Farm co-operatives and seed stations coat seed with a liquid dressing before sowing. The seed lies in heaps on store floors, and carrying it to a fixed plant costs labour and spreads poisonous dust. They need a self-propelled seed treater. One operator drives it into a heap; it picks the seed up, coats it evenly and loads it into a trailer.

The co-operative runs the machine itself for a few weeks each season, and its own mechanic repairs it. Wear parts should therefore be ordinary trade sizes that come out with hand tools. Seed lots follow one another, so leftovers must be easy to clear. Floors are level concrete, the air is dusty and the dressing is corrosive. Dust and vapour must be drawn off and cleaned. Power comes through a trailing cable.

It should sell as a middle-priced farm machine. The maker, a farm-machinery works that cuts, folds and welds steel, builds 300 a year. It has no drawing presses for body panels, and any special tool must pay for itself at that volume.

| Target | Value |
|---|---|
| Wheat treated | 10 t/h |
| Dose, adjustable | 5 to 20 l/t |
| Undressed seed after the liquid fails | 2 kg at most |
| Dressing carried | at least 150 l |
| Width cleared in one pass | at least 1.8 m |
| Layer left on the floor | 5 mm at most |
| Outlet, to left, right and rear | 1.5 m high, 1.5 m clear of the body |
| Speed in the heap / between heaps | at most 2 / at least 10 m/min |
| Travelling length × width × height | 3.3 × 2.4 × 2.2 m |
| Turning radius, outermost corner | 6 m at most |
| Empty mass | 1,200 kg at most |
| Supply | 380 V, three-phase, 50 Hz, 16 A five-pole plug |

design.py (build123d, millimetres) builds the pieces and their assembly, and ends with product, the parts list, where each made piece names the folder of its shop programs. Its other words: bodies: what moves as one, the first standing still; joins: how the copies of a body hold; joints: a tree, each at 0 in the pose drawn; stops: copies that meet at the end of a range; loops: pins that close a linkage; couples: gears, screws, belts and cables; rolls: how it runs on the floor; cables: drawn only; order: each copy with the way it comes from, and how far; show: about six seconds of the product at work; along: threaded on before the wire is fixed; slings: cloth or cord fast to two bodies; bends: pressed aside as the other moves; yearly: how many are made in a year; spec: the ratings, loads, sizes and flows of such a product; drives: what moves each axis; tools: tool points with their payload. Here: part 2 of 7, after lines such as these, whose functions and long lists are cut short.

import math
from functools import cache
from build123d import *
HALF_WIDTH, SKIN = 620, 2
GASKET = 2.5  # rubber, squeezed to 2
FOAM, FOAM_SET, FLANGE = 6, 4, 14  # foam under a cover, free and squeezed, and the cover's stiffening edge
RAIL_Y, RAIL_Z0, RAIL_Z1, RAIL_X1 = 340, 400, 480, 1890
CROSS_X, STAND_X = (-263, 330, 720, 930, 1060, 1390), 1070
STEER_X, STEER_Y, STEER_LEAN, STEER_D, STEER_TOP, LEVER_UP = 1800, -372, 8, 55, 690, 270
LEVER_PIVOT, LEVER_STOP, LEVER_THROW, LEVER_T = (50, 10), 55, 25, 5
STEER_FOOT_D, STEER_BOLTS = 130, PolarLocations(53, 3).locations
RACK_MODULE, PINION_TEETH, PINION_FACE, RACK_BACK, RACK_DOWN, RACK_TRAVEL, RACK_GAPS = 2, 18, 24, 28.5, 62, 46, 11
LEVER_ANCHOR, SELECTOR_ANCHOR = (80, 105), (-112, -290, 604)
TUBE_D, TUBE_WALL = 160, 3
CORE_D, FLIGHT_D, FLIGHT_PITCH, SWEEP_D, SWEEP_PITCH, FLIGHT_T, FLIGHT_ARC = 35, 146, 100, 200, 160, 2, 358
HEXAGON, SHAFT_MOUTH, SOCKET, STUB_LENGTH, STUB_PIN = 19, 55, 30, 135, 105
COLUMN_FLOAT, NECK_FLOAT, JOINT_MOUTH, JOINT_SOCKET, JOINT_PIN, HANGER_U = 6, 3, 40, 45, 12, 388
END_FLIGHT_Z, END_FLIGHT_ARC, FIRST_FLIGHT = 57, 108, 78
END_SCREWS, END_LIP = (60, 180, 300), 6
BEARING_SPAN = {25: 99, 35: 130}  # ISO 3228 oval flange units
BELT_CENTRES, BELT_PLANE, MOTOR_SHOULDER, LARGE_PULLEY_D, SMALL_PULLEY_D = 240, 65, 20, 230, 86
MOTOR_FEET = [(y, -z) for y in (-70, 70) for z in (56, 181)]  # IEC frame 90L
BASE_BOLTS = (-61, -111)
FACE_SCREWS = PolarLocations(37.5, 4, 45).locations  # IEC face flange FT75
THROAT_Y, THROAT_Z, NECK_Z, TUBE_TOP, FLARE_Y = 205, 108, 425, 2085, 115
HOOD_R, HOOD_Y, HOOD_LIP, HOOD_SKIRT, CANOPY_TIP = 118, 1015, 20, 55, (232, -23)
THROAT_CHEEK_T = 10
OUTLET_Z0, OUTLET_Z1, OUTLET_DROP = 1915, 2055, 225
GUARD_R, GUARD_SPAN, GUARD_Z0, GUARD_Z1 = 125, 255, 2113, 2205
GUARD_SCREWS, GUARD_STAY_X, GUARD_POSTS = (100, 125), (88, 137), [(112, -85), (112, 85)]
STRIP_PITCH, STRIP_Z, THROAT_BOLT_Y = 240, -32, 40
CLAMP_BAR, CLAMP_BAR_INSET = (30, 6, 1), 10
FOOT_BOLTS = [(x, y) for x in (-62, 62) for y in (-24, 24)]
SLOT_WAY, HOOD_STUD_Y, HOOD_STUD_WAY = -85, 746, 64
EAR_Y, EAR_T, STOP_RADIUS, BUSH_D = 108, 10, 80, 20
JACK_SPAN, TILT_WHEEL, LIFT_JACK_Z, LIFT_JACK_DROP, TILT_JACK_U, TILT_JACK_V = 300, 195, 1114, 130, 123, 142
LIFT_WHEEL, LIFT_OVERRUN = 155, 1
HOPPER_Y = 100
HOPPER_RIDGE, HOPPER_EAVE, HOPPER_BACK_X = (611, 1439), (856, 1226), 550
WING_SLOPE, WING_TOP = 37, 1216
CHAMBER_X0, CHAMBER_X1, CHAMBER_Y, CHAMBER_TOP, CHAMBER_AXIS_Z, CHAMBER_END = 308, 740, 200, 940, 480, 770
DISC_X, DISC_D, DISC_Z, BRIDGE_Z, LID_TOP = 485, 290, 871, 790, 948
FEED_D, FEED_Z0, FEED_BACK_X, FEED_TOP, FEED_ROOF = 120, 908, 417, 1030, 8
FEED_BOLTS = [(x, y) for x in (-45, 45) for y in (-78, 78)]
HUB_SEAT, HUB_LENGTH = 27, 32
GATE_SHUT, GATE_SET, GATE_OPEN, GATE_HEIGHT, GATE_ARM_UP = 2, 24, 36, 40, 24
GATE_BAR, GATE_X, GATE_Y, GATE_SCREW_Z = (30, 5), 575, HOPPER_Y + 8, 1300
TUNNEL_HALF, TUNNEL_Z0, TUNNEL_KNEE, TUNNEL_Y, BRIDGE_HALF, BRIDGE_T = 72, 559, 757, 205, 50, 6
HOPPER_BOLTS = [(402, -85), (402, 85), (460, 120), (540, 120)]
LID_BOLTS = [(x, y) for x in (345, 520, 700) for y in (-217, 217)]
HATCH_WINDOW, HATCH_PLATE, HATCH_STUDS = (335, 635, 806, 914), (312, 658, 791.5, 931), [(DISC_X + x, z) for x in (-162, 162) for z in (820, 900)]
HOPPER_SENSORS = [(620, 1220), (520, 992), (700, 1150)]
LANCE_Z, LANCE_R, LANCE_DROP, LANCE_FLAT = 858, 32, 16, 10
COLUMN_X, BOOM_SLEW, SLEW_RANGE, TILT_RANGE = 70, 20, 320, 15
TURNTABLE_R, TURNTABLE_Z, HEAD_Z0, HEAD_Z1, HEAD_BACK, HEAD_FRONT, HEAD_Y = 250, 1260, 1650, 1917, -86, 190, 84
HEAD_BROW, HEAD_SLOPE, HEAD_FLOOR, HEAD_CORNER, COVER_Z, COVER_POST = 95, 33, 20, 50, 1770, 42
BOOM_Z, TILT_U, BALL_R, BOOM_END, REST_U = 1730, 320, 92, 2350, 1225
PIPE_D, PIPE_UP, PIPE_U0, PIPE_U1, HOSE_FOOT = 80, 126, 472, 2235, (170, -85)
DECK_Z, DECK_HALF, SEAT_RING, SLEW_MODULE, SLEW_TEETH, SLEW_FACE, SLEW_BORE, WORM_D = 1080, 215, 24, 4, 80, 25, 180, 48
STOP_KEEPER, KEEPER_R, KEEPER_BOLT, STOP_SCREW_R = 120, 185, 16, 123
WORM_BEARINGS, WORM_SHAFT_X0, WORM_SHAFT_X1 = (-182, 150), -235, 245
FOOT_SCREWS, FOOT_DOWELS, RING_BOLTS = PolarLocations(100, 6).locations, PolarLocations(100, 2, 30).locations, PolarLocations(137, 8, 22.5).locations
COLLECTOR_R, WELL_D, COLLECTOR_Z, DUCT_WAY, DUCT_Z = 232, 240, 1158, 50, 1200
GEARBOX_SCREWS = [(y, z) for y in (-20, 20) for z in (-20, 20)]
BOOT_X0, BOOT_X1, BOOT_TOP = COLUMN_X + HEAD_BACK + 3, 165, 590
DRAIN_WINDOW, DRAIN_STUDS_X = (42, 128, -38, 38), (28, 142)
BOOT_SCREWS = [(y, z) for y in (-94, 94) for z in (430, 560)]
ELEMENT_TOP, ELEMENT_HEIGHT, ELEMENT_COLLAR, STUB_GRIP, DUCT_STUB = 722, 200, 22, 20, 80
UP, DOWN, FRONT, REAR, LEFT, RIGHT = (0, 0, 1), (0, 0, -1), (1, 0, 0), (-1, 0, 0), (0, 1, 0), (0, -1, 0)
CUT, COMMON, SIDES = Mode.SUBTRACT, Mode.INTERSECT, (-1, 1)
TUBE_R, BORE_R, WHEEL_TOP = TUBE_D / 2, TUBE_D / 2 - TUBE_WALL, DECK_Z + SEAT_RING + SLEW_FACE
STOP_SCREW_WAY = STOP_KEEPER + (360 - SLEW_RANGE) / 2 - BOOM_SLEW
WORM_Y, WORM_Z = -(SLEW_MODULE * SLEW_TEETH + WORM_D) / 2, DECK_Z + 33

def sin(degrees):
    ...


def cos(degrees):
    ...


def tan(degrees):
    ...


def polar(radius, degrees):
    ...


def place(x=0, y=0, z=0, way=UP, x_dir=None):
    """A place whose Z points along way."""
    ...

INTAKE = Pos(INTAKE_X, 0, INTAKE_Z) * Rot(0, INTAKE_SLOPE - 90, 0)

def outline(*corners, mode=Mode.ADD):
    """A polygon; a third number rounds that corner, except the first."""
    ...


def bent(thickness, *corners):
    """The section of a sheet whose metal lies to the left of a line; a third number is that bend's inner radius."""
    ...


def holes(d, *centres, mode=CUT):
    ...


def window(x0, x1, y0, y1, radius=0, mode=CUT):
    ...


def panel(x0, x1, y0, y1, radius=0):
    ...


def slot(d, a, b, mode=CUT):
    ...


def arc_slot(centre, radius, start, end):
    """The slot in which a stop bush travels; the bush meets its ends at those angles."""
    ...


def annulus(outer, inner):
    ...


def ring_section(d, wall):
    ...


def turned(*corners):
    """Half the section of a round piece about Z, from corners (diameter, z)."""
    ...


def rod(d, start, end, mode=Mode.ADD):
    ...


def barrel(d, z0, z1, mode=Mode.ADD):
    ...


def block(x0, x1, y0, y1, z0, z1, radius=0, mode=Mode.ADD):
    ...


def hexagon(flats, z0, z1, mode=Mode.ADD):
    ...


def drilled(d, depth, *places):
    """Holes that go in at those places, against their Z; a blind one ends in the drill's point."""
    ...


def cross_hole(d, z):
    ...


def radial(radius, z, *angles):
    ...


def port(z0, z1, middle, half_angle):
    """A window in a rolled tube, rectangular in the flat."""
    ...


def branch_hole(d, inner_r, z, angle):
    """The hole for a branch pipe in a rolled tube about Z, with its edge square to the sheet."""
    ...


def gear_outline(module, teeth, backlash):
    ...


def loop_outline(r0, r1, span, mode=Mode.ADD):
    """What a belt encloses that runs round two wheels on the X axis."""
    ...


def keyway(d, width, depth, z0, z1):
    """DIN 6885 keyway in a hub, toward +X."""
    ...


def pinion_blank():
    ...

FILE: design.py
def make_pinion():
    with BuildPart() as pinion:
        revolve(pinion_blank(), Axis.Z)
        revolve(turned((24, 0), (50, 0), (50, PINION_FACE), (24, PINION_FACE)), Axis.Z, mode=CUT)
        extrude(gear_outline(RACK_MODULE, PINION_TEETH, 0.15) - Face(Wire.make_circle(12)), PINION_FACE, UP)
        cross_hole(6, 36)
    return pinion.part


STEER_SHAFT_Z0, STEER_SHAFT_Z1, STEER_TUBE_Z0 = -RACK_DOWN - 12, STEER_TOP + 44, -24


def make_steering_shaft():
    with BuildPart() as shaft:
        barrel(20, STEER_SHAFT_Z0, STEER_SHAFT_Z1)
        for z in (STEER_SHAFT_Z0 + 36, STEER_TOP + 16):
            cross_hole(6, z)
    return shaft.part


def make_steering_tube():
    with BuildPart() as tube:
        extrude(Pos(0, 0, STEER_TUBE_Z0) * ring_section(STEER_D, 3), STEER_TOP - STEER_TUBE_Z0)
    return tube.part


def make_steering_foot():
    with BuildPart() as foot:
        with BuildSketch():
            Circle(STEER_FOOT_D / 2)
            slot(STEER_D + 0.25, (-1.3, 0), (0.2, 0))
            holes(9, *STEER_BOLTS)
        extrude(amount=8)
    return foot.part


STEER_COLLAR_FORM = [(STEER_D / 2 + 4, 0, 3), (37, 26)]


def make_steering_collar():
    """Blends the steering column into its foot."""
    with BuildPart() as collar:
        revolve(cup_section(SKIN, STEER_D + 1, *STEER_COLLAR_FORM), Axis.Z)
    return collar.part


def make_bush_seat():
    with BuildPart() as seat:
        revolve(turned((27, 0), (STEER_D, 0), (STEER_D, 3), (48.4, 3), (48.4, 24), (46.4, 25), (27, 25), (26, 24.5), (26, 0.5)), Axis.Z)
    return seat.part


def make_lever_bracket():
    (x, y), (u, v) = LEVER_PIVOT, LEVER_ANCHOR
    with BuildPart() as bracket:
        with BuildSketch():
            outline((0, -38), (x + 18, -38, 30), (x + 18, 40, 10), (x + u + 10, y + v - 40, 8), (x + u + 10, y + v + 16, 4), (x + u - 8, y + v + 16, 8), (x + 18, y + LEVER_STOP + 18, 10),
                    (25, y + LEVER_STOP + 18, 15), (-38, 25, 35), (-38, -38, 36))
            holes(STEER_D + 0.3, (0, 0))
            holes(10, (x, y), (x, y + LEVER_STOP))
        extrude(amount=10)
    return bracket.part


def make_cable_anchor():
    """Holds one end of the push-pull cable's sheath."""
    with BuildPart() as anchor:
        with BuildSketch():
            panel(-30, 12, -12, 18, 3)
            holes(8.5, (0, 0))
        extrude(amount=6)
    return anchor.part


def make_range_lever():
    with BuildPart() as lever:
        with BuildSketch():
            outline((0, -22), (22, -22, 21), (22, 75, 10), (8, 100), (8, 290), (-8, 290), (-8, 100), (-46, 70, 15), (-22, 30), (-22, -22, 21))
            holes(BUSH_D + 0.3, (0, 0))
            arc_slot((0, 0), LEVER_STOP, 90, 90 + LEVER_THROW)
            holes(6, (0, 110))
        extrude(amount=LEVER_T)
    return lever.part


# ---- Pivots and screw jacks

def make_pivot_bush():
    """Clamped to a tapped 10 mm plate by an M10 bolt, set with thread-locker; a 6 mm plate turns on it."""
    with BuildPart() as bush:
        revolve(turned((10.5, 0), (BUSH_D - 1, 0), (BUSH_D, 0.5), (BUSH_D, 7.5), (30, 7.5), (30, 14.5), (29, 15), (10.5, 15)), Axis.Z)
    return bush.part


FORK_HALF, FORK_REACH, THRUST_HALF = 22, 30, 19
# Two spring pins stand out of the thrust trunnion just inside its cheeks, and keep it centred within 0.3.
TRUNNION_PINS = [s * (THRUST_HALF - 3.3) for s in SIDES]


def make_fork_web():
    """Its holes let the tilt trunnion's pins and a punch through."""
    with BuildPart() as web:
        with BuildSketch():
            Rectangle(2 * FORK_HALF + 10, 2 * FORK_REACH)
            holes(6.5, *[(y, 0) for y in TRUNNION_PINS])
        extrude(amount=5)
    return web.part


def fork_cheek(hole, half):
    with BuildPart() as cheek:
        with BuildSketch():
            r = FORK_REACH
            outline((-r, -r), (r, -r, 16), (r, r, 16), (-r, r))
            holes(hole, (0, 0))
        extrude(amount=FORK_HALF + 5 - half)
    return cheek.part


def make_thrust_cheek():
    return fork_cheek(35.3, THRUST_HALF)


def make_nut_cheek():
    return fork_cheek(BUSH_D + 0.3, FORK_HALF)


TRUNNION_D, TRUNNION_FLAT, TRUNNION_SEAT, NUT_HALF, THRUST_BEARING = 34.95, 11, 34, 21.5, 9


def trunnion_blank(half):
    return turned((0, -half), (33, -half), (TRUNNION_D, 1 - half), (TRUNNION_D, half - 1), (33, half), (0, half))


def make_jack_nut():
    with BuildPart() as nut:
        revolve(trunnion_blank(NUT_HALF), Axis.Z)
        cross_hole(20, 0)
        barrel(10, -NUT_HALF, NUT_HALF, CUT)
    return nut.part


def make_thrust_trunnion():
    with BuildPart() as trunnion:
        revolve(trunnion_blank(FORK_HALF + 5), Axis.Z)
        for side in SIDES:
            with Locations((side * (TRUNNION_FLAT + 5), 0, 0)):
                Box(10, 40, TRUNNION_SEAT, mode=CUT)
        cross_hole(16, 0)
        for z in TRUNNION_PINS:
            rod(6, (0, -20, z), (0, 20, z), CUT)
    return trunnion.part


JACK_THREAD, JACK_TAIL, JACK_PITCH, JACK_HEAD = 160, -JACK_SPAN - 82, 2.5, 35
JACK_SHOULDER, JACK_LOCK = -TRUNNION_FLAT - 3.1, TRUNNION_FLAT + THRUST_BEARING


def make_jack_screw():
    """Its origin lies in the thrust trunnion; M12 at the head, M20 at the tail. Thread and nut are greased, and a ball bearing takes the pull."""
    end, seat, relief = JACK_TAIL + JACK_THREAD, TRUNNION_FLAT - 0.5, JACK_LOCK - 1
    with BuildPart() as screw:
        revolve(turned((0, JACK_TAIL), (17, JACK_TAIL), (20, JACK_TAIL + 1.5), (20, end), (16.5, end), (16.5, end + 5), (20, end + 5), (20, JACK_SHOULDER), (15.9, JACK_SHOULDER), (15.9, seat),
                       (12, seat), (12, relief), (9.5, relief), (9.5, relief + 2.4), (12, relief + 2.4), (12, JACK_HEAD - 1.2), (9.6, JACK_HEAD), (0, JACK_HEAD)), Axis.Z)
        for z in (LIFT_WHEEL, TILT_WHEEL):
            cross_hole(6, -z)
    return screw.part


# ---- Conveyor screws

INTAKE_CORE = (THROAT_Z + 10 + SOCKET, TUBE_TOP - 55)
SWEEP_CORE = (SHAFT_MOUTH + SOCKET, HOOD_Y + 46 - STUB_LENGTH)
CHAMBER_CORE = (SHAFT_MOUTH + SOCKET, CHAMBER_END - 55 - COLUMN_X)
COLUMN_CORE = (SHAFT_MOUTH + SOCKET, BOOM_Z - CHAMBER_AXIS_Z - SHAFT_MOUTH - COLUMN_FLOAT - SOCKET)
NECK_CORE = (SHAFT_MOUTH + NECK_FLOAT + SOCKET, TILT_U - JOINT_MOUTH - JOINT_SOCKET)
BOOM_CORE = (TILT_U + JOINT_MOUTH + JOINT_SOCKET, BOOM_END + 40 - STUB_LENGTH)


def core_pipe(ends):
    with BuildPart() as pipe:
        extrude(ring_section(CORE_D, 3), ends[1] - ends[0])
    return pipe.part


def make_intake_core():
    return core_pipe(INTAKE_CORE)


def make_gathering_core():
    return core_pipe(SWEEP_CORE)


def make_chamber_core():
    return core_pipe(CHAMBER_CORE)


def make_column_core():
    return core_pipe(COLUMN_CORE)


def make_neck_core():
    return core_pipe(NECK_CORE)


def make_boom_core():
    return core_pipe(BOOM_CORE)


def sectional_flight(d, pitch, left=False, arc=FLIGHT_ARC):
    """One turn, pressed from a split ring."""
    with BuildPart() as flight:
        with BuildSketch(Plane.XZ):
            panel(CORE_D / 2 + 0.2, d / 2, -FLIGHT_T / 2, FLIGHT_T / 2)
        sweep(path=Edge.make_helix(pitch, pitch * arc / 360, d / 2, lefthand=left), is_frenet=True)
    return flight.part


def make_flight():
    return sectional_flight(FLIGHT_D, FLIGHT_PITCH)


def make_end_flight():
    """Dips into the boot as far as the gearbox lets it, and scoops the seed into the column."""
    return sectional_flight(FLIGHT_D, FLIGHT_PITCH, arc=END_FLIGHT_ARC - 2)


def make_right_hand_sweep():
    return sectional_flight(SWEEP_D, SWEEP_PITCH)


def make_left_hand_sweep():
    return sectional_flight(SWEEP_D, SWEEP_PITCH, left=True)


def make_paddle():
    """Throws the seed from the inner end of a gathering screw into the throat."""
    with BuildPart() as paddle:
        with BuildSketch(Plane.XZ):
            panel(CORE_D / 2, SWEEP_D / 2, 62, 112, 3)
        extrude(amount=2, both=True)
    return paddle.part


def socket_blank(length):
    """Its spigot goes 15 into the core pipe."""
    return turned((23.5, 0), (CORE_D - 1, 0), (CORE_D, 0.5), (CORE_D, length), (28.8, length), (28.8, length + 14), (27, length + 15), (HEXAGON, length + 15), (HEXAGON, 2.25))


def make_drive_socket():
    with BuildPart() as socket:
        revolve(socket_blank(SOCKET), Axis.Z)
        hexagon(HEXAGON + 0.1, 0, SOCKET + 15, CUT)
    return socket.part


def make_joint_socket():
    """Pinned to a yoke of the universal joint; on the boom screw its bright h9 outside is also the hanger bearing's journal."""
    with BuildPart() as socket:
        revolve(socket_blank(JOINT_SOCKET), Axis.Z)
        hexagon(HEXAGON + 0.1, 0, JOINT_SOCKET + 15, CUT)
        rod(6, (0, -20, JOINT_PIN), (0, 20, JOINT_PIN), CUT)
    return socket.part


HANGER_SPOKES, HANGER_BORE = (90, 210, 330), 54.98


def make_screw_hanger(bore=HANGER_BORE):
    """Carries the boom screw's inner end, just behind the universal joint."""
    with BuildPart() as hanger:
        with BuildSketch():
            Circle(35)
            with PolarLocations(45, 3, HANGER_SPOKES[0]):
                Rectangle(70, 12)
            Circle(BORE_R - 0.25, mode=COMMON)
            holes(bore, (0, 0))
        extrude(amount=10)
        drilled(6, 16, *radial(BORE_R - 0.25, 5, *HANGER_SPOKES))
    return hanger.part


def make_stub_shaft():
    with BuildPart() as stub:
        revolve(turned((0, -25), (27, -25), (28.8, -24), (28.8, 0), (CORE_D, 0), (CORE_D, 10), (25, 10), (25, STUB_LENGTH - 1), (23, STUB_LENGTH), (0, STUB_LENGTH)), Axis.Z)
        cross_hole(8, STUB_PIN)
    return stub.part


def make_end_plate():
    """Closes a screw tube and carries a flange bearing."""
    with BuildPart() as plate:
        with BuildSketch():
            annulus(2 * BORE_R - 0.5, 30)
            holes(10, *[(0, s * BEARING_SPAN[25] / 2) for s in SIDES])
        extrude(amount=-10)
        drilled(6, 16, *radial(BORE_R - 0.25, -5, *END_SCREWS))
    return plate.part


def belt_groove(d, z):
    """ISO 4183 groove for an SPA-section belt, from the lower flank round to the upper: 34 degrees up to a datum diameter of 118, and 38 above."""
    mouth, floor = (6.35, 2.1) if d - 5.5 <= 118 else (6.45, 1.63)
    return (d, z - mouth), (d - 28, z - floor), (d - 28, z + floor), (d, z + mouth)


PULLEY_UNDERSIDE = [(50, 0), (52, 21, 4), (LARGE_PULLEY_D - 46, 21, 3), (LARGE_PULLEY_D - 44, 15)]
PULLEY_TOP = [(LARGE_PULLEY_D - 44, 35), (LARGE_PULLEY_D - 46, 29, 3), (58, 29, 3), (56, 35)]


def make_large_pulley():
    d = LARGE_PULLEY_D
    with BuildPart() as pulley:
        revolve(turned((26, 0), *PULLEY_UNDERSIDE, (d, 15), *belt_groove(d, 25), (d, 35), *PULLEY_TOP, (26, 35), (25.03, 34.5), (25.03, 0.5)), Axis.Z)
        cross_hole(8, 10)
    return pulley.part


def make_small_pulley():
    d = SMALL_PULLEY_D
    with BuildPart() as pulley:
        revolve(turned((25, 0), (47, 0), (48, 0.5), (48, 20), (d, 20), *belt_groove(d, 30), (d, 40), (25, 40), (24.02, 39.5), (24.02, 0.5)), Axis.Z)
        keyway(24, 8.05, 3.3, 0, 40)
        drilled(6, 14, place(-24, 0, 10, REAR))
    return pulley.part


def make_motor_base():
    """X points from the screw to the motor, Z along the shaft from its shoulder; the slots tension the belt."""
    top = BELT_CENTRES - 90
    with BuildPart() as base:
        with BuildSketch(Plane.XY.offset(-40)):
            bent(6, (65, -94), (top, -94), (top, 94), (65, 94))
        extrude(amount=-160)
        drilled(9, 8, *[place(top, y, z, FRONT) for y, z in MOTOR_FEET])
        with BuildSketch(Plane.XZ):
            for z in BASE_BOLTS:
                slot(8.6, (83, z), (105, z), Mode.ADD)
        extrude(amount=100, both=True, mode=CUT)
    return base.part


BELT_HOOD_X, BELT_HOOD_Y, BELT_HOOD_TOP, BELT_HOOD_R = (800, 872), TUBE_R + 8 + COVER_POST + SKIN, 790, 60
BELT_HOOD_SCREWS, PAN_STUDS = [(920, z) for z in (460, 520)], [(x, y) for x in CROSS_X[2:4] for y in (-28, 28)]
PAN_FLOOR, PAN_TOP, SHAFT_PASS = RAIL_Z0 - 61, CHAMBER_AXIS_Z - 1, 44


def make_belt_hood():
    """Hood and pan shut the discharge belt in on all sides; the hood lifts off, and the belt is changed with the pan in place."""
    y, low = BELT_HOOD_Y, CHAMBER_AXIS_Z
    with BuildPart() as hood:
        with BuildSketch(Plane.YZ.offset(BELT_HOOD_X[0])):
            bent(SKIN, (y, low), (y, BELT_HOOD_TOP, BELT_HOOD_R), (-y, BELT_HOOD_TOP, BELT_HOOD_R), (-y, low))
        extrude(amount=BELT_HOOD_X[1] - BELT_HOOD_X[0])
        with BuildSketch(Plane.XZ.offset(y)):
            outline((BELT_HOOD_X[1], low), (BELT_HOOD_X[1] + 4, low), (BELT_HOOD_X[1] + 4, 440, 5), (938, 440, 5), (938, 540, 5), (BELT_HOOD_X[1], 540))
            holes(9, *BELT_HOOD_SCREWS)
        extrude(amount=-SKIN)
    return hood.part


def make_belt_shield():
    y, top = BELT_HOOD_Y - SKIN, BELT_HOOD_TOP - SKIN
    with BuildPart() as shield:
        with BuildSketch(Plane.YZ):
            outline((y, CHAMBER_AXIS_Z), (y, top, BELT_HOOD_R), (-y, top, BELT_HOOD_R), (-y, CHAMBER_AXIS_Z))
            holes(SHAFT_PASS, (0, CHAMBER_AXIS_Z))
        extrude(amount=SKIN)
    return shield.part


def make_belt_pan():
    """Its tongues hang under two cross members; rinse water leaves by the slots."""
    y, middle = BELT_HOOD_Y, sum(BELT_HOOD_X) / 2
    with BuildPart() as pan:
        with BuildSketch(Plane.YZ.offset(BELT_HOOD_X[0])):
            bent(SKIN, (-y, PAN_TOP), (-y, PAN_FLOOR - SKIN), (y, PAN_FLOOR - SKIN), (y, PAN_TOP))
        extrude(amount=BELT_HOOD_X[1] - BELT_HOOD_X[0])
        with BuildSketch(Plane.XY.offset(PAN_FLOOR)):
            panel(CROSS_X[2] - 15, CROSS_X[3] + 15, -42, 42, 6)
            holes(7, *PAN_STUDS)
        extrude(amount=-SKIN)
        with BuildSketch(Plane.XY.offset(PAN_FLOOR)):
            for s in SIDES:
                slot(8, (middle - 20, s * 90), (middle + 20, s * 90), Mode.ADD)
        extrude(amount=-SKIN, mode=CUT)
    return pan.part


def pan_end():
    y = BELT_HOOD_Y - SKIN
    outline((-y, PAN_TOP), (-y, PAN_FLOOR, SKIN), (y, PAN_FLOOR, SKIN), (y, PAN_TOP))


def make_pan_back():
    with BuildPart() as back:
        with BuildSketch(Plane.YZ):
            pan_end()
            holes(SHAFT_PASS, (0, CHAMBER_AXIS_Z))
        extrude(amount=SKIN)
    return back.part


def make_pan_front():
    """Reaches up into the hood; the motor's end shield covers the slot for its shaft."""
    y, top = BELT_HOOD_Y - SKIN - 1, BELT_HOOD_TOP - SKIN - 1
    with BuildPart() as front:
        with BuildSketch(Plane.YZ):
            pan_end()
            outline((y, PAN_TOP), (y, top, BELT_HOOD_R), (-y, top, BELT_HOOD_R), (-y, PAN_TOP))
            slot(30, (0, CHAMBER_AXIS_Z + BELT_CENTRES - 11), (0, top + 20))
        extrude(amount=SKIN)
    return front.part


# ---- Intake

def make_intake_tube():
    with BuildPart() as tube:
        extrude(Pos(0, 0, NECK_Z + 6) * ring_section(TUBE_D, TUBE_WALL), TUBE_TOP + END_LIP - NECK_Z - 6)
        port(OUTLET_Z0 + 4, OUTLET_Z1 - 4, 180, 50)
        drilled(6.6, 6, *radial(TUBE_R, TUBE_TOP - 5, *END_SCREWS))
    return tube.part


def make_neck_ring():
    with BuildPart() as ring:
        extrude(ring_section(188, 94 - BORE_R), 6)
    return ring.part


def make_flare_half():
    """Half a cylinder that leans out toward the hood, with a flat gore above and below."""
    z0 = THROAT_Z + 6.7
    lean = math.degrees(math.atan((FLARE_Y - 4) / (NECK_Z - z0)))
    with BuildPart() as form:
        with BuildSketch(Plane((0, 4, NECK_Z), FRONT, (0, -sin(lean), cos(lean))).offset(60)):
            outline((-TUBE_R, -200), (TUBE_R, -200), (TUBE_R, TUBE_R, TUBE_R), (-TUBE_R, TUBE_R, TUBE_R))
        extrude(amount=-500)
        block(-100, 100, 0, 300, z0, NECK_Z, mode=COMMON)
    with BuildPart() as flare:
        for face in form.faces():
            if face.geom_type == GeomType.CYLINDER or abs(face.normal_at().X) > 0.9:
                thicken(face, -SKIN)
    return flare.part


def make_throat_wall():
    with BuildPart() as wall:
        with BuildSketch():
            panel(3 - HOOD_R, 88, -THROAT_Y, THROAT_Y)
            for s in SIDES:
                outline((-74, s * 44), (74, s * 44, 3), (74, s * 190, 73), (-74, s * 190, 73), mode=CUT)
            holes(40, (0, 0))
            holes(6, *FOOT_BOLTS)
        extrude(amount=6)
    return wall.part


def make_throat_floor():
    with BuildPart() as floor:
        block(-HOOD_SKIRT, THROAT_Z + 6, -THROAT_Y, THROAT_Y, 0, 3)
        drilled(6.6, 4, *[Pos(STRIP_Z, s * THROAT_BOLT_Y, 3) for s in SIDES])
    return floor.part


CANOPY_ROOT = (88.1, THROAT_Z + 5)


def make_canopy():
    with BuildPart() as canopy:
        with BuildSketch(Plane.XZ):
            bent(3, CANOPY_ROOT, CANOPY_TIP)
        extrude(amount=THROAT_Y, both=True)
    return canopy.part


def make_throat_cheek():
    """Carries a hood half, whose whole end is welded to it."""
    lip = polar(HOOD_R + 2, -HOOD_LIP)
    with BuildPart() as cheek:
        with BuildSketch(Plane.XZ):
            outline((-HOOD_R, -HOOD_SKIRT), (-HOOD_R, HOOD_R), (60, HOOD_R), (CANOPY_ROOT[0] + 2, CANOPY_ROOT[1] + 2), (CANOPY_TIP[0] + 4, CANOPY_TIP[1], 1.5), lip,
                    polar(108, -HOOD_LIP), (0, -20), (-108, -HOOD_SKIRT))
            holes(216, (0, 0))
            window(-108, 0, -HOOD_SKIRT, 0)
        extrude(amount=THROAT_CHEEK_T / 2, both=True)
    return cheek.part


def make_foot_gusset():
    with BuildPart() as gusset:
        with BuildSketch(Plane.XZ):
            outline((-TUBE_R, THROAT_Z + 6), (-TUBE_R, NECK_Z), (-94, NECK_Z), (-155, 362, 8), (-112, 280), (-112, THROAT_Z + 6))
        extrude(amount=2.5, both=True)
    return gusset.part


HOOD_MIDDLE, HOOD_HALF = (HOOD_Y + THROAT_Y + THROAT_CHEEK_T) / 2, (HOOD_Y - THROAT_Y - THROAT_CHEEK_T) / 2
HOOD_BOLTS = [STRIP_PITCH * (k - 1.5) for k in range(4)]
STRIP_BOLTS = [THROAT_BOLT_Y, *[HOOD_MIDDLE + y for y in HOOD_BOLTS]]


def make_hood_half():
    with BuildPart() as hood:
        with BuildSketch(Plane.XZ):
            annulus(2 * HOOD_R, 2 * HOOD_R - 6)
            outline((0, 0), polar(200, -HOOD_LIP), (0, -200), (-200, 0), mode=CUT)
            panel(-HOOD_R, 3 - HOOD_R, -HOOD_SKIRT, 0)
        extrude(amount=HOOD_HALF, both=True)
        drilled(6.6, 5, *[place(-HOOD_R, y, STRIP_Z, REAR) for y in HOOD_BOLTS])
    return hood.part


def make_hood_end():
    with BuildPart() as end:
        with BuildSketch(Plane.XZ):
            Circle(HOOD_R + 3)
            outline(polar(HOOD_R + 4, -HOOD_LIP), (50, -56, 30), (-HOOD_R - 4, -HOOD_SKIRT - 3), (-HOOD_R - 4, -200), (200, -200), mode=CUT)
            panel(-HOOD_R - 3, -50, -HOOD_SKIRT, 0)
            slot(28, (0, 0), polar(100, SLOT_WAY))
            holes(10, *[polar(s * BEARING_SPAN[25] / 2, SLOT_WAY + 90) for s in SIDES])
        extrude(amount=5, both=True)
    return end.part


def make_floor_strip():
    """The two meet under the throat, so that they sweep the whole width; the right one is the left one turned over."""
    with BuildPart() as strip:
        with BuildSketch():
            panel(-50, 17, 0.5, HOOD_Y)
            holes(7, *[(0, y) for y in STRIP_BOLTS])
        extrude(amount=5)
    return strip.part


def make_clamp_bar():
    """A length of round-edged flat bar."""
    width, thickness, radius = CLAMP_BAR
    with BuildPart() as bar:
        with BuildSketch(Plane((0, CLAMP_BAR_INSET, thickness / 2), FRONT, LEFT)):
            RectangleRounded(width, thickness, radius)
        extrude(amount=HOOD_Y - 2 * CLAMP_BAR_INSET)
        drilled(6, thickness, *[Pos(0, y, thickness) for y in STRIP_BOLTS])
    return bar.part


def make_outlet_half():
    """An end wall with half of each side wall."""
    half = (OUTLET_Z1 - OUTLET_Z0) / 2
    with BuildPart() as outlet:
        with BuildSketch(Plane.YZ.offset(-18)):
            bent(SKIN, (TUBE_R + SKIN, 0), (TUBE_R + SKIN, half), (-TUBE_R - SKIN, half), (-TUBE_R - SKIN, 0))
        extrude(amount=18 - OUTLET_DROP)
        barrel(TUBE_D, 0, half, CUT)
    return outlet.part


def make_saddle():
    with BuildPart() as saddle:
        with BuildSketch():
            outline((-25, EAR_T - EAR_Y), (-25, EAR_Y - EAR_T), (-135, EAR_Y - EAR_T), (-162, 35), (-162, -35), (-135, EAR_T - EAR_Y))
            holes(TUBE_D + 0.2, (0, 0))
        extrude(amount=6)
    return saddle.part


def make_intake_ear():
    with BuildPart() as ear:
        with BuildSketch():
            panel(-STOP_RADIUS - 50, 50, -32, 32, 4)
            holes(10, (0, 0), (-STOP_RADIUS, 0))
        extrude(amount=-EAR_T)
    return ear.part


def make_motor_cheek():
    """X points from the screw to the motor, Y down the tube from the motor's shoulder."""
    with BuildPart() as cheek:
        with BuildSketch():
            panel(-18, 130, 40, 195)
            holes(8, *[(95, -z) for z in BASE_BOLTS])
        extrude(amount=8)
    return cheek.part


STAY_Z = TUBE_TOP + MOTOR_SHOULDER - 40


def make_guard_stay():
    inner = GUARD_R - SKIN
    with BuildPart() as stay:
        with BuildSketch(Plane.YZ.offset(GUARD_STAY_X[0])):
            bent(6, (-inner, GUARD_Z0 + 35), (-inner, STAY_Z), (inner, STAY_Z), (inner, GUARD_Z0 + 35))
        extrude(amount=GUARD_STAY_X[1] - GUARD_STAY_X[0])
        drilled(6, 10, *guard_screws())
    return stay.part


def guard_screws():
    return [place(x, s * GUARD_R, GUARD_Z0 + 20, (0, s, 0)) for s in SIDES for x in GUARD_SCREWS]


def make_guard_band():
    with BuildPart() as band:
        with BuildSketch(Plane.XY.offset(GUARD_Z0)):
            slot(2 * GUARD_R, (0, 0), (GUARD_SPAN, 0), Mode.ADD)
            slot(2 * (GUARD_R - SKIN), (0, 0), (GUARD_SPAN, 0))
            window(179.8, 180.2, 0, GUARD_R + 1)
        extrude(amount=GUARD_Z1 - GUARD_Z0 - SKIN)
        drilled(7, 4, *guard_screws())
    return band.part


def make_guard_cover():
    with BuildPart() as cover:
        with BuildSketch():
            slot(2 * GUARD_R, (0, 0), (GUARD_SPAN, 0), Mode.ADD)
        extrude(amount=-SKIN)
    return cover.part


def make_guard_back():
    """Shuts the guard toward the driver; only the two shafts and the stay's two arms pass it."""
    with BuildPart() as back:
        with BuildSketch():
            slot(2 * (GUARD_R - SKIN) - 1, (0, 0), (GUARD_SPAN, 0), Mode.ADD)
            holes(44, (0, 0))
            slot(34, (BELT_CENTRES - 12, 0), (BELT_CENTRES + 12, 0))
            holes(9, *GUARD_POSTS)
            for s in SIDES:
                window(GUARD_STAY_X[0] - 1, GUARD_STAY_X[1] + 1, s * (GUARD_R - 9), s * GUARD_R)
        extrude(amount=SKIN)
    return back.part


# ---- Hopper, gate and chamber

HOPPER_FOOT = LID_TOP + 6
HOPPER_BACK = [(HOPPER_BACK_X, FEED_TOP), (HOPPER_BACK_X, 1350), HOPPER_RIDGE]
HOPPER_FRONT = [HOPPER_RIDGE, HOPPER_EAVE, (HOPPER_BACK_X + 1, HOPPER_FOOT)]
OUTLET_WINDOW = place(Plane(INTAKE).to_local_coords(Vector(HOPPER_EAVE[0], 0, HOPPER_EAVE[1])).X, way=FRONT)


HOPPER_SLOPE = Plane((HOPPER_FRONT[-1][0], 0, HOPPER_FOOT), RIGHT, (HOPPER_FOOT - HOPPER_EAVE[1], 0, HOPPER_EAVE[0] - HOPPER_FRONT[-1][0]))

WING_FLOOR = Plane((0, SKIN - HOPPER_Y, HOPPER_FOOT), REAR, (0, sin(WING_SLOPE), cos(WING_SLOPE)))
# The wing's back and front stand 6 beyond its floor, for the weld.
WING_Y = (HOPPER_Y + 4, HOPPER_Y + 4 + (WING_TOP - HOPPER_FOOT) / tan(WING_SLOPE))


def slope_x(z, inside=0):
    """The hopper's sloping front at that height."""
    normal = HOPPER_SLOPE.z_dir
    return HOPPER_SLOPE.origin.X + (inside - (z - HOPPER_FOOT) * normal.Z) / normal.X


def make_hopper_side():
    """Under the roof it is open to the wing, and only walls the disc motor off."""
    back, roof = HOPPER_BACK_X + SKIN, FEED_TOP + FEED_ROOF
    with BuildPart() as side:
        with BuildSketch(Plane.XZ):
            outline((FEED_BACK_X, roof), (FEED_BACK_X, WING_TOP + SKIN), (HOPPER_BACK_X, WING_TOP + SKIN), *HOPPER_BACK[1:], HOPPER_EAVE, (slope_x(WING_TOP), WING_TOP),
                    (back, WING_TOP, 40), (back, roof))
        extrude(amount=SKIN / 2, both=True)
    return side.part


def make_hopper_side_left():
    """Its foot reaches back under the disc motor, as the side of the feed box."""
    with BuildPart() as side:
        with BuildSketch(Plane.XZ):
            outline((FEED_BACK_X, HOPPER_FOOT), (FEED_BACK_X, FEED_TOP), *HOPPER_BACK, *HOPPER_FRONT[1:])
            holes(20, *HOPPER_SENSORS)
        extrude(amount=SKIN / 2, both=True)
    return side.part


def make_wing_floor():
    """Its valley with the hopper's front falls at 30 degrees, so that the wing runs empty."""
    length = (WING_TOP - HOPPER_FOOT - SKIN * cos(WING_SLOPE)) / sin(WING_SLOPE)
    back, top = -FEED_BACK_X - SKIN, HOPPER_FOOT + length * sin(WING_SLOPE)
    with BuildPart() as floor:
        with BuildSketch():
            outline((back, 0), (back, length, 5), (-slope_x(top, SKIN), length), (-slope_x(HOPPER_FOOT, SKIN), 0))
        extrude(amount=SKIN)
    return floor.part


def make_hopper_back():
    with BuildPart() as back:
        with BuildSketch(Plane.XZ):
            bent(SKIN, (HOPPER_RIDGE[0] - 1.27, HOPPER_RIDGE[1] - 1.85), *HOPPER_BACK[-2::-1])
        extrude(amount=HOPPER_Y - SKIN, both=True)
    return back.part


def make_hopper_front():
    with BuildPart() as front:
        with BuildSketch(Plane.XZ):
            bent(SKIN, *HOPPER_FRONT[::-1])
        extrude(amount=HOPPER_Y - SKIN, both=True)
        with BuildSketch(HOPPER_SLOPE):  # the wing's front
            length = (WING_TOP - HOPPER_FOOT - SKIN * HOPPER_SLOPE.z_dir.Z) / HOPPER_SLOPE.y_dir.Z
            outline((HOPPER_Y - SKIN, 0), (WING_Y[0], 0), (WING_Y[1], length), (HOPPER_Y - SKIN, length))
        extrude(amount=SKIN, dir=HOPPER_SLOPE.z_dir)
        with BuildSketch(Plane(INTAKE * OUTLET_WINDOW).offset(10)):
            panel(-TUBE_R - 7, TUBE_R + 7, OUTLET_Z0 - 17, OUTLET_Z1 + 6, 4)
        extrude(amount=-20, mode=CUT)
    return front.part


def make_hopper_collar():
    """Seals the slot in which the intake's outlet swings; its lower lip gives way as the intake lifts."""
    with BuildPart() as collar:
        with BuildSketch():
            panel(SKIN - HOPPER_Y, HOPPER_Y - SKIN, OUTLET_Z0 - 42, OUTLET_Z1 + 28, 6)
            window(-TUBE_R - 2.5, TUBE_R + 2.5, OUTLET_Z0 - 0.5, OUTLET_Z1 + 2.5, 2)
        extrude(amount=3)
    return collar.part


def make_hopper_base():
    with BuildPart() as base:
        with BuildSketch():
            panel(FEED_BACK_X - 30, DISC_X + 72, -110, 135, 4)
            holes(FEED_D + 0.3, (DISC_X, 0))
            holes(9, *HOPPER_BOLTS)
        extrude(amount=HOPPER_FOOT - LID_TOP)
    return base.part


def make_feed_tube():
    """Leads the seed round the disc's shaft onto the middle of the disc, so that it leaves as a closed ring."""
    with BuildPart() as tube:
        extrude(ring_section(FEED_D, 2), HOPPER_FOOT - FEED_Z0)
    return tube.part


def make_feed_back():
    """The back of feed box and wing, folded forward as the wing's roof."""
    with BuildPart() as back:
        with BuildSketch(Plane.XZ.offset(HOPPER_Y)):
            bent(SKIN, (slope_x(WING_TOP), WING_TOP + SKIN), (FEED_BACK_X, WING_TOP + SKIN), (FEED_BACK_X, WING_TOP - 20))
        extrude(amount=WING_Y[1] - HOPPER_Y)
        with BuildSketch(Plane.YZ.offset(FEED_BACK_X)):
            outline((HOPPER_Y - SKIN, HOPPER_FOOT), (HOPPER_Y - SKIN, FEED_TOP), (-HOPPER_Y, FEED_TOP), (-HOPPER_Y, WING_TOP - 20), (-WING_Y[1], WING_TOP - 20), (-WING_Y[0], HOPPER_FOOT))
        extrude(amount=SKIN)
    return back.part


def make_feed_roof():
    with BuildPart() as roof:
        with BuildSketch():
            panel(FEED_BACK_X - DISC_X, HOPPER_BACK_X - DISC_X, -HOPPER_Y, HOPPER_Y)
            holes(96, (0, 0))
            holes(6, *FEED_BOLTS)
        extrude(amount=FEED_ROOF)
    return roof.part


def make_disc_motor_plate():
    with BuildPart() as plate:
        with BuildSketch():
            panel(-60, 60, -90, 90, 6)
            holes(60.3, (0, 0))
            holes(5.5, *FACE_SCREWS)
            holes(7, *FEED_BOLTS)
        extrude(amount=6)
    return plate.part


def make_sensor_boss():
    with BuildPart() as boss:  # tapped M18 x 1 for a proximity sensor or a pipe fitting
        extrude(ring_section(46, 14), 6)
    return boss.part


def make_vent_boss():
    return make_sensor_boss()


GATE_Z, GATE_PAD, GATE_D = DISC_Z + GATE_SET, (46, 40), FEED_D + 2 + 2 * SKIN
# One tick for each 5 of the gap, read against the pad's upper edge
GATE_MARKS = [(GATE_SCREW_Z + GATE_PAD[1] / 2 + GATE_SET - gap, 6 if gap % 10 == 0 else 10, GATE_BAR[0] / 2 - 0.5) for gap in range(5, GATE_OPEN, 5)]


def make_seed_gate():
    """Even wide open, the heap that runs out under it ends inside the disc's rim: when the disc stands, the seed stands."""
    with BuildPart() as gate:
        extrude(ring_section(GATE_D, SKIN), GATE_HEIGHT)
    return gate.part


def make_gate_arm():
    x, y = GATE_X - DISC_X, GATE_Y
    with BuildPart() as arm:
        with BuildSketch():
            with Locations(Rot(0, 0, math.degrees(math.atan2(y, x)))):
                loop_outline(GATE_D / 2 + 10, 22, math.hypot(x, y))
            holes(GATE_D + 0.3, (0, 0))
        extrude(amount=4)
    return arm.part


def make_gate_bar():
    """Runs up beside the hopper and through the roof, where it is set and read from outside."""
    half, thickness = GATE_BAR[0] / 2, GATE_BAR[1]
    with BuildPart() as bar:
        with BuildSketch():
            outline((half, GATE_Z + GATE_ARM_UP + 4), (half, GATE_SCREW_Z + 76, 14), (-half, GATE_SCREW_Z + 76, 14), (-half, GATE_Z + GATE_ARM_UP + 4))
            slot(8.2, (0, GATE_SCREW_Z + GATE_SET - GATE_OPEN + 0.1), (0, GATE_SCREW_Z + GATE_SET - GATE_SHUT - 0.1))
            holes(20, (0, GATE_SCREW_Z + 60))
        extrude(amount=thickness)
        for z, x0, x1 in GATE_MARKS:
            block(x0, x1, z - 0.1, z + 0.1, thickness - 0.3, thickness, mode=CUT)
    return bar.part


def make_gate_pad():
    with BuildPart() as pad:
        with BuildSketch():
            RectangleRounded(*GATE_PAD, 2)
            holes(8, (0, 0))
        extrude(amount=GATE_Y - HOPPER_Y)
    return pad.part


def make_chamber_lid():
    with BuildPart() as lid:
        with BuildSketch():
            panel(CHAMBER_X0, CHAMBER_X1, -CHAMBER_Y - 32, CHAMBER_Y + 32, 4)
            holes(GATE_D + 4, (DISC_X, 0))
            window(GATE_X - GATE_BAR[0] / 2 - 0.4, GATE_X + GATE_BAR[0] / 2 + 0.4, GATE_Y - 0.6, GATE_Y + GATE_BAR[1] + 0.6)
            holes(8, *HOPPER_BOLTS)
            holes(6, *LID_BOLTS)
        extrude(amount=CHAMBER_TOP - LID_TOP)
    return lid.part


TROUGH_FLARE = 65
TROUGH_KNEE = CHAMBER_AXIS_Z - TUBE_R / cos(TROUGH_FLARE) + CHAMBER_Y * tan(TROUGH_FLARE)


def make_chamber_trough():
    half = [(CHAMBER_Y, TROUGH_KNEE), (CHAMBER_Y, CHAMBER_TOP - SKIN), (CHAMBER_Y + 32, CHAMBER_TOP - SKIN)]
    with BuildPart() as trough:
        with BuildSketch(Plane.YZ.offset(CHAMBER_X0 + 3)):
            bent(SKIN, *[(-y, z) for y, z in half[::-1]], (0, CHAMBER_AXIS_Z - TUBE_R / cos(TROUGH_FLARE), TUBE_R - SKIN), *half)
        extrude(amount=CHAMBER_X1 - CHAMBER_X0 - 6)
        drilled(7, 4, *[place(x, y, CHAMBER_TOP) for x, y in LID_BOLTS])
        with BuildSketch(Plane.XZ.offset(CHAMBER_Y)):
            panel(*HATCH_WINDOW, 15)
        extrude(amount=-SKIN, mode=CUT)
        # The tunnel's openings, with their lower edges square to the sloping walls
        wide, narrow, floor = TUNNEL_HALF + 0.15, BRIDGE_HALF + 0.15, TUNNEL_Z0 - 0.15
        with BuildSketch(Plane.XZ.shift_origin((DISC_X, 0, 0))):
            half = [(wide, floor + 10), (wide, TUNNEL_KNEE), (narrow, BRIDGE_Z - BRIDGE_T + 0.1), (narrow, BRIDGE_Z + 0.15)]
            outline(*half, *[(-x, z) for x, z in half[::-1]])
        extrude(amount=TUNNEL_Y, both=True, mode=CUT)
        inner = CHAMBER_Y - (TROUGH_KNEE - floor) / tan(TROUGH_FLARE) - SKIN / sin(TROUGH_FLARE)
        with BuildSketch(Plane.YZ.offset(DISC_X)):
            half = [(inner, floor), (inner + 30 * sin(TROUGH_FLARE), floor - 30 * cos(TROUGH_FLARE)), (inner + 30, floor + 20)]
            outline(*half, *[(-y, z) for y, z in half[::-1]])
        extrude(amount=wide, both=True, mode=CUT)
    return trough.part


def make_chamber_end():
    with BuildPart() as end:
        with BuildSketch(Plane.YZ):
            half = [(125, RAIL_Z0), (125, 520), (CHAMBER_Y + 6, TROUGH_KNEE - 30), (CHAMBER_Y + 6, CHAMBER_TOP)]
            outline(*half, *[(-y, z) for y, z in half[::-1]])
            holes(2 * BORE_R - 4, (0, CHAMBER_AXIS_Z))
        extrude(amount=3)
    return end.part


def make_hatch():
    """Reached through the right door, and held by four wing nuts; the lance comes away with it, and then cup and disc pass the window."""
    x0, x1, low, top = HATCH_PLATE
    with BuildPart() as hatch:
        with BuildSketch(Plane.YZ.offset(x0)):
            bent(SKIN, (low, FLANGE), (low, 0), (top, 0), (top, FLANGE))
        extrude(amount=x1 - x0)
        with BuildSketch(Plane.XY.shift_origin((DISC_X, LANCE_Z, 0))):  # the flat keeps the lance's tip down
            Circle(11.25)
            window(-12, 12, LANCE_FLAT + 0.25, 12)
        extrude(amount=SKIN, mode=CUT)
        drilled(7, 4, *[Pos(*p, SKIN) for p in HATCH_STUDS])
    return hatch.part


def make_hatch_gasket():
    with BuildPart() as gasket:
        with BuildSketch():
            panel(*HATCH_PLATE, 4)
            window(*HATCH_WINDOW, 15)
            holes(10, *HATCH_STUDS)
        extrude(amount=FOAM)
    return gasket.part


def make_bearing_spout():
    with BuildPart() as spout:
        extrude(Pos(0, 0, END_LIP) * ring_section(TUBE_D, TUBE_WALL), CHAMBER_X1 - CHAMBER_END - END_LIP)
        drilled(6.6, 6, *radial(TUBE_R, -5, *END_SCREWS))
    return spout.part


def make_link_tube():
    with BuildPart() as tube:
        extrude(ring_section(TUBE_D, TUBE_WALL), CHAMBER_X0 - BOOT_X1)
    return tube.part


def make_tunnel_half():
    """The tunnel crosses the chamber and is open to the air at both ends; the atomiser's motor stands in it, out of the seed and the mist."""
    with BuildPart() as half:
        with BuildSketch(Plane.XZ):
            bent(SKIN, (0, TUNNEL_Z0), (TUNNEL_HALF, TUNNEL_Z0), (TUNNEL_HALF, TUNNEL_KNEE), (BRIDGE_HALF, BRIDGE_Z - BRIDGE_T))
        extrude(amount=TUNNEL_Y, both=True)
    return half.part


def make_atomiser_bridge():
    with BuildPart() as bridge:
        with BuildSketch():
            Rectangle(2 * BRIDGE_HALF, 2 * TUNNEL_Y)
            holes(60.3, (0, 0))
            holes(5.5, *FACE_SCREWS)
        extrude(amount=-BRIDGE_T)
    return bridge.part


def make_bridge_gable():
    """Sheds the seed where the curtain crosses the bridge."""
    with BuildPart() as gable:
        with BuildSketch(Plane.XZ.offset(-100)):
            bent(SKIN, (2 - BRIDGE_HALF, 0), (0, 40), (BRIDGE_HALF - 2, 0))
        extrude(amount=100 + SKIN + 0.5 - CHAMBER_Y)
    return gable.part


def make_rotor_hub():
    """The cup leaves its shaft after a lift of 24, with 29.5 free under the disc; then the disc has room to drop its 27."""
    seat, end = HUB_SEAT, HUB_LENGTH
    with BuildPart() as hub:
        revolve(turned((15, 0), (31, 0), (32, 0.5), (32, seat), (24, seat), (24, end - 0.5), (23, end), (15, end), (14.02, end - 0.5), (14.02, 0.5)), Axis.Z)
        keyway(14, 5.05, 2.3, 0, end)
        drilled(6, 10, place(-16, 0, 12, REAR))
    return hub.part


def make_seed_disc():
    with BuildPart() as disc:
        extrude(ring_section(DISC_D, DISC_D / 2 - 12.15), 3)
    return disc.part


def cup_section(thickness, hole, *corners):
    """Half the section of a spun cup: its inside runs out from the hole along z = 0, then up through corners (r, z, radius)."""
    with BuildSketch(Plane.XZ) as section:
        bent(thickness, *corners[::-1], (hole / 2, 0))
    return section.sketch


COLLAR_FORM = [(TUBE_R + 4, 0, 3), (TUBE_R + 22, 28)]
ATOMISER_FORM, COVER_FORM, CAP_FORM = [(52, 0, 10), (72, 20)], [(93, 0, 28), (93, COVER_POST - 8.3)], [(TUBE_R + 0.3, 0, 30), (TUBE_R + 0.3, 92)]


def make_atomiser_cup():
    with BuildPart() as cup:
        revolve(cup_section(1.5, 24.3, *ATOMISER_FORM), Axis.Z)
    return cup.part


# ---- Boot, lower column and slewing gear

def make_boot_trough():
    with BuildPart() as trough:
        with BuildSketch(Plane.YZ.offset(BOOT_X0 + 6)):
            bent(3, (-HEAD_Y, BOOT_TOP), (-HEAD_Y, RAIL_Z0 - 3, 25), (HEAD_Y, RAIL_Z0 - 3, 25), (HEAD_Y, BOOT_TOP))
        extrude(amount=BOOT_X1 - BOOT_X0 - 12)
        with BuildSketch(Plane.XY.offset(RAIL_Z0)):
            panel(*DRAIN_WINDOW, 8)
        extrude(amount=-3, mode=CUT)
    return trough.part


def drain_cover(opening):
    with BuildPart() as cover:
        with BuildSketch():
            panel(DRAIN_STUDS_X[0] - 12, DRAIN_STUDS_X[1] + 12, -52, 52, 8)
            if opening:
                window(*DRAIN_WINDOW, 8)
            holes(10 if opening else 7, *[(x, 0) for x in DRAIN_STUDS_X])
        extrude(amount=GASKET if opening else 4)
    return cover.part


def make_drain_door():
    """Under the boot: chamber and column are emptied and rinsed through it between two lots of seed."""
    return drain_cover(False)


def make_drain_gasket():
    return drain_cover(True)


def make_boot_frame():
    with BuildPart() as frame:
        with BuildSketch(Plane.YZ):
            panel(-104, 104, RAIL_Z0 - 12, BOOT_TOP, 4)
            window(-78, 78, RAIL_Z0 + 2, BOOT_TOP - 10, 23)
            holes(6, *BOOT_SCREWS)
        extrude(amount=6)
    return frame.part


def make_boot_cover():
    with BuildPart() as cover:
        with BuildSketch(Plane.YZ):
            panel(-104, 104, RAIL_Z0 + 1, BOOT_TOP - 2, 4)
            holes(7, *BOOT_SCREWS)
            holes(9, *[(y, z + CHAMBER_AXIS_Z) for y, z in GEARBOX_SCREWS])
        extrude(amount=-6)
    return cover.part


def make_boot_front():
    with BuildPart() as front:
        with BuildSketch(Plane.YZ):
            panel(-92, 92, RAIL_Z0 - 12, BOOT_TOP, 4)
            holes(2 * BORE_R, (0, CHAMBER_AXIS_Z))
        extrude(amount=-6)
    return front.part


def make_boot_top():
    with BuildPart() as top:
        with BuildSketch():
            panel(BOOT_X0 - 7 - COLUMN_X, BOOT_X1 - COLUMN_X, -92, 92, 4)
            holes(2 * BORE_R, (0, 0))
        extrude(amount=6)
    return top.part


def make_lower_column():
    with BuildPart() as tube:
        extrude(ring_section(TUBE_D, TUBE_WALL), WHEEL_TOP - 3 - BOOT_TOP - 6)
    return tube.part


def keeper_bolts():
    return [Rot(0, 0, STOP_KEEPER) * Pos(KEEPER_R, s * KEEPER_BOLT) for s in SIDES]


def worm_bolts():
    return [Pos(x, WORM_Y + s * 47.5) for x in WORM_BEARINGS for s in SIDES]


def make_slew_deck():
    with BuildPart() as deck:
        with BuildSketch():
            panel(-DECK_HALF, DECK_HALF, -RAIL_Y - 25, RAIL_Y + 25, 8)
            holes(TUBE_D + 0.3, (0, 0))
            holes(21, *[Rot(0, 0, BOOM_SLEW) * p for p in FOOT_SCREWS])
            holes(11, *RING_BOLTS)
            holes(10, *worm_bolts())
        extrude(amount=-10)
    return deck.part


def make_slew_wheel():
    twist = math.degrees(SLEW_FACE * SLEW_MODULE / WORM_D / (SLEW_MODULE * SLEW_TEETH / 2))
    with BuildPart() as wheel:
        add(Solid.extrude_linear_with_rotation(gear_outline(SLEW_MODULE, SLEW_TEETH, 0.6), (0, 0, 0), (0, 0, SLEW_FACE), twist))
        barrel(SLEW_BORE, 0, SLEW_FACE, CUT)
        drilled(9, SLEW_FACE, *[p * Pos(0, 0, SLEW_FACE) for p in FOOT_SCREWS])
        drilled(8, SLEW_FACE, *[p * Pos(0, 0, SLEW_FACE) for p in FOOT_DOWELS])
        drilled(10, SLEW_FACE, Pos(*polar(STOP_SCREW_R, STOP_SCREW_WAY), SLEW_FACE))
    return wheel.part


def make_column_seal():
    """Lies in the slew wheel and keeps the seed's dust out of the slewing ring."""
    with BuildPart() as seal:
        extrude(ring_section(SLEW_BORE, (SLEW_BORE - TUBE_D) / 2), 20)
    return seal.part


WORM_LEAD, WORM_HALF, WORM_START, WORM_CHAMFER = math.pi * SLEW_MODULE, 28, -6.1, 10


def worm_blank():
    """Both ends are chamfered to below the root, so that the thread runs out blunt; the wheel meshes within 12 of the middle."""
    d, crest = WORM_D + 2 * SLEW_MODULE, WORM_HALF - WORM_CHAMFER
    end = d - 2 * WORM_CHAMFER
    return turned((21, -WORM_HALF - 24), (33, -WORM_HALF - 24), (34, -WORM_HALF - 23.5), (34, -WORM_HALF), (end, -WORM_HALF), (d, -crest), (d, crest), (end, WORM_HALF),
                  (21, WORM_HALF), (20.03, WORM_HALF - 0.5), (20.03, -WORM_HALF - 23.5))


def make_worm():
    root, tip = WORM_D / 2 - 1.25 * SLEW_MODULE, WORM_D / 2 + SLEW_MODULE + 1
    half = lambda r: WORM_LEAD / 4 + (r - WORM_D / 2) * tan(20)
    with BuildPart() as worm:
        revolve(worm_blank(), Axis.Z)
        with BuildSketch(Plane.XZ, mode=Mode.PRIVATE) as gap:
            outline((root, -half(root)), (tip, -half(tip)), (tip, half(tip)), (root, half(root)))
        groove = sweep(gap.sketch, Edge.make_helix(WORM_LEAD, WORM_LEAD, WORM_D / 2), is_frenet=True, mode=Mode.PRIVATE)
        for k in range(-3, 4):
            add(Pos(0, 0, WORM_START + k * WORM_LEAD) * groove, mode=CUT)
        cross_hole(6, -WORM_HALF - 14)
    return worm.part


SPACER_LENGTH = WORM_BEARINGS[1] - 13 - WORM_HALF - 0.2


def make_worm_spacer():
    """Passes the worm's thrust to a bearing's inner ring. A third one is the lift jack's stop sleeve."""
    with BuildPart() as spacer:
        extrude(ring_section(25, 2), SPACER_LENGTH)
    return spacer.part


def make_worm_shaft():
    with BuildPart() as shaft:
        barrel(20, WORM_SHAFT_X0 - COLUMN_X, WORM_SHAFT_X1 - COLUMN_X)
        for z in (WORM_SHAFT_X0 + 12 - COLUMN_X, -WORM_HALF - 14):
            cross_hole(6, z)
    return shaft.part


KEEPER_LIFT, KEEPER_BAR = SEAT_RING + SLEW_FACE + 3, (30, 60)


def make_keeper_block():
    with BuildPart() as spacer:
        with BuildSketch():
            Rectangle(*KEEPER_BAR)
        extrude(amount=KEEPER_LIFT)
        drilled(12, 24, *[Pos(0, s * KEEPER_BOLT, KEEPER_LIFT) for s in SIDES])
    return spacer.part


def make_stop_keeper():
    """Its tongue fills the sector that the boom may not enter."""
    half = (360 - SLEW_RANGE) / 2 - math.degrees(math.asin(8 / STOP_SCREW_R))
    with BuildPart() as keeper:
        with BuildSketch():
            outline(polar(121, half), polar(140, half), (KEEPER_R + 19, 32, 4), (KEEPER_R + 19, -32, 4), polar(140, -half), polar(121, -half))
            holes(13, *[(KEEPER_R, s * KEEPER_BOLT) for s in SIDES])
        extrude(amount=10)
    return keeper.part


COLLECTOR_HEIGHT = TURNTABLE_Z - 5 - COLLECTOR_Z - SKIN


def make_collector_floor():
    with BuildPart() as floor:
        extrude(ring_section(2 * COLLECTOR_R, COLLECTOR_R - WELL_D / 2 + SKIN), SKIN)
    return floor.part


def make_collector_rim():
    with BuildPart() as rim:
        extrude(ring_section(2 * COLLECTOR_R, SKIN), COLLECTOR_HEIGHT)
        branch_hole(60, COLLECTOR_R - SKIN, DUCT_Z - COLLECTOR_Z - SKIN, DUCT_WAY)
    return rim.part


def make_collector_well():
    with BuildPart() as well:
        extrude(ring_section(WELL_D, SKIN), COLLECTOR_HEIGHT)
    return well.part


def make_duct_stub():
    with BuildPart() as stub:
        extrude(ring_section(60, 2), DUCT_STUB)
    return stub.part


# ---- Column and head

def make_column_foot():
    with BuildPart() as foot:
        with BuildSketch():
            annulus(226, TUBE_D + 0.3)
            holes(8, *FOOT_SCREWS)
            holes(8.2, *FOOT_DOWELS)
        extrude(amount=8)
    return foot.part


def make_column_tube():
    with BuildPart() as tube:
        extrude(ring_section(TUBE_D, TUBE_WALL), HEAD_Z0 - HEAD_FLOOR - WHEEL_TOP)
    return tube.part


def make_turntable():
    with BuildPart() as table:
        with BuildSketch():
            annulus(2 * TURNTABLE_R, TUBE_D + 0.3)
            holes(PIPE_D + 0.3, HOSE_FOOT)
        extrude(amount=3)
    return table.part


def make_column_collar():
    """Blends the column into the turntable."""
    with BuildPart() as collar:
        revolve(cup_section(SKIN, TUBE_D + 0.3, *COLLAR_FORM), Axis.Z)
    return collar.part


def make_hose_stub():
    with BuildPart() as stub:
        extrude(ring_section(PIPE_D, 2), 50)
    return stub.part


def make_cable_peg():
    with BuildPart() as peg:
        barrel(16, 0, 75)
    return peg.part


def make_jack_bracket():
    with BuildPart() as bracket:
        with BuildSketch(Plane.YZ):
            outline((-25, -110), (30, -110), (TILT_JACK_V + 27, -60), (TILT_JACK_V + 27, 32), (-25, 32))
        extrude(amount=8)
    return bracket.part
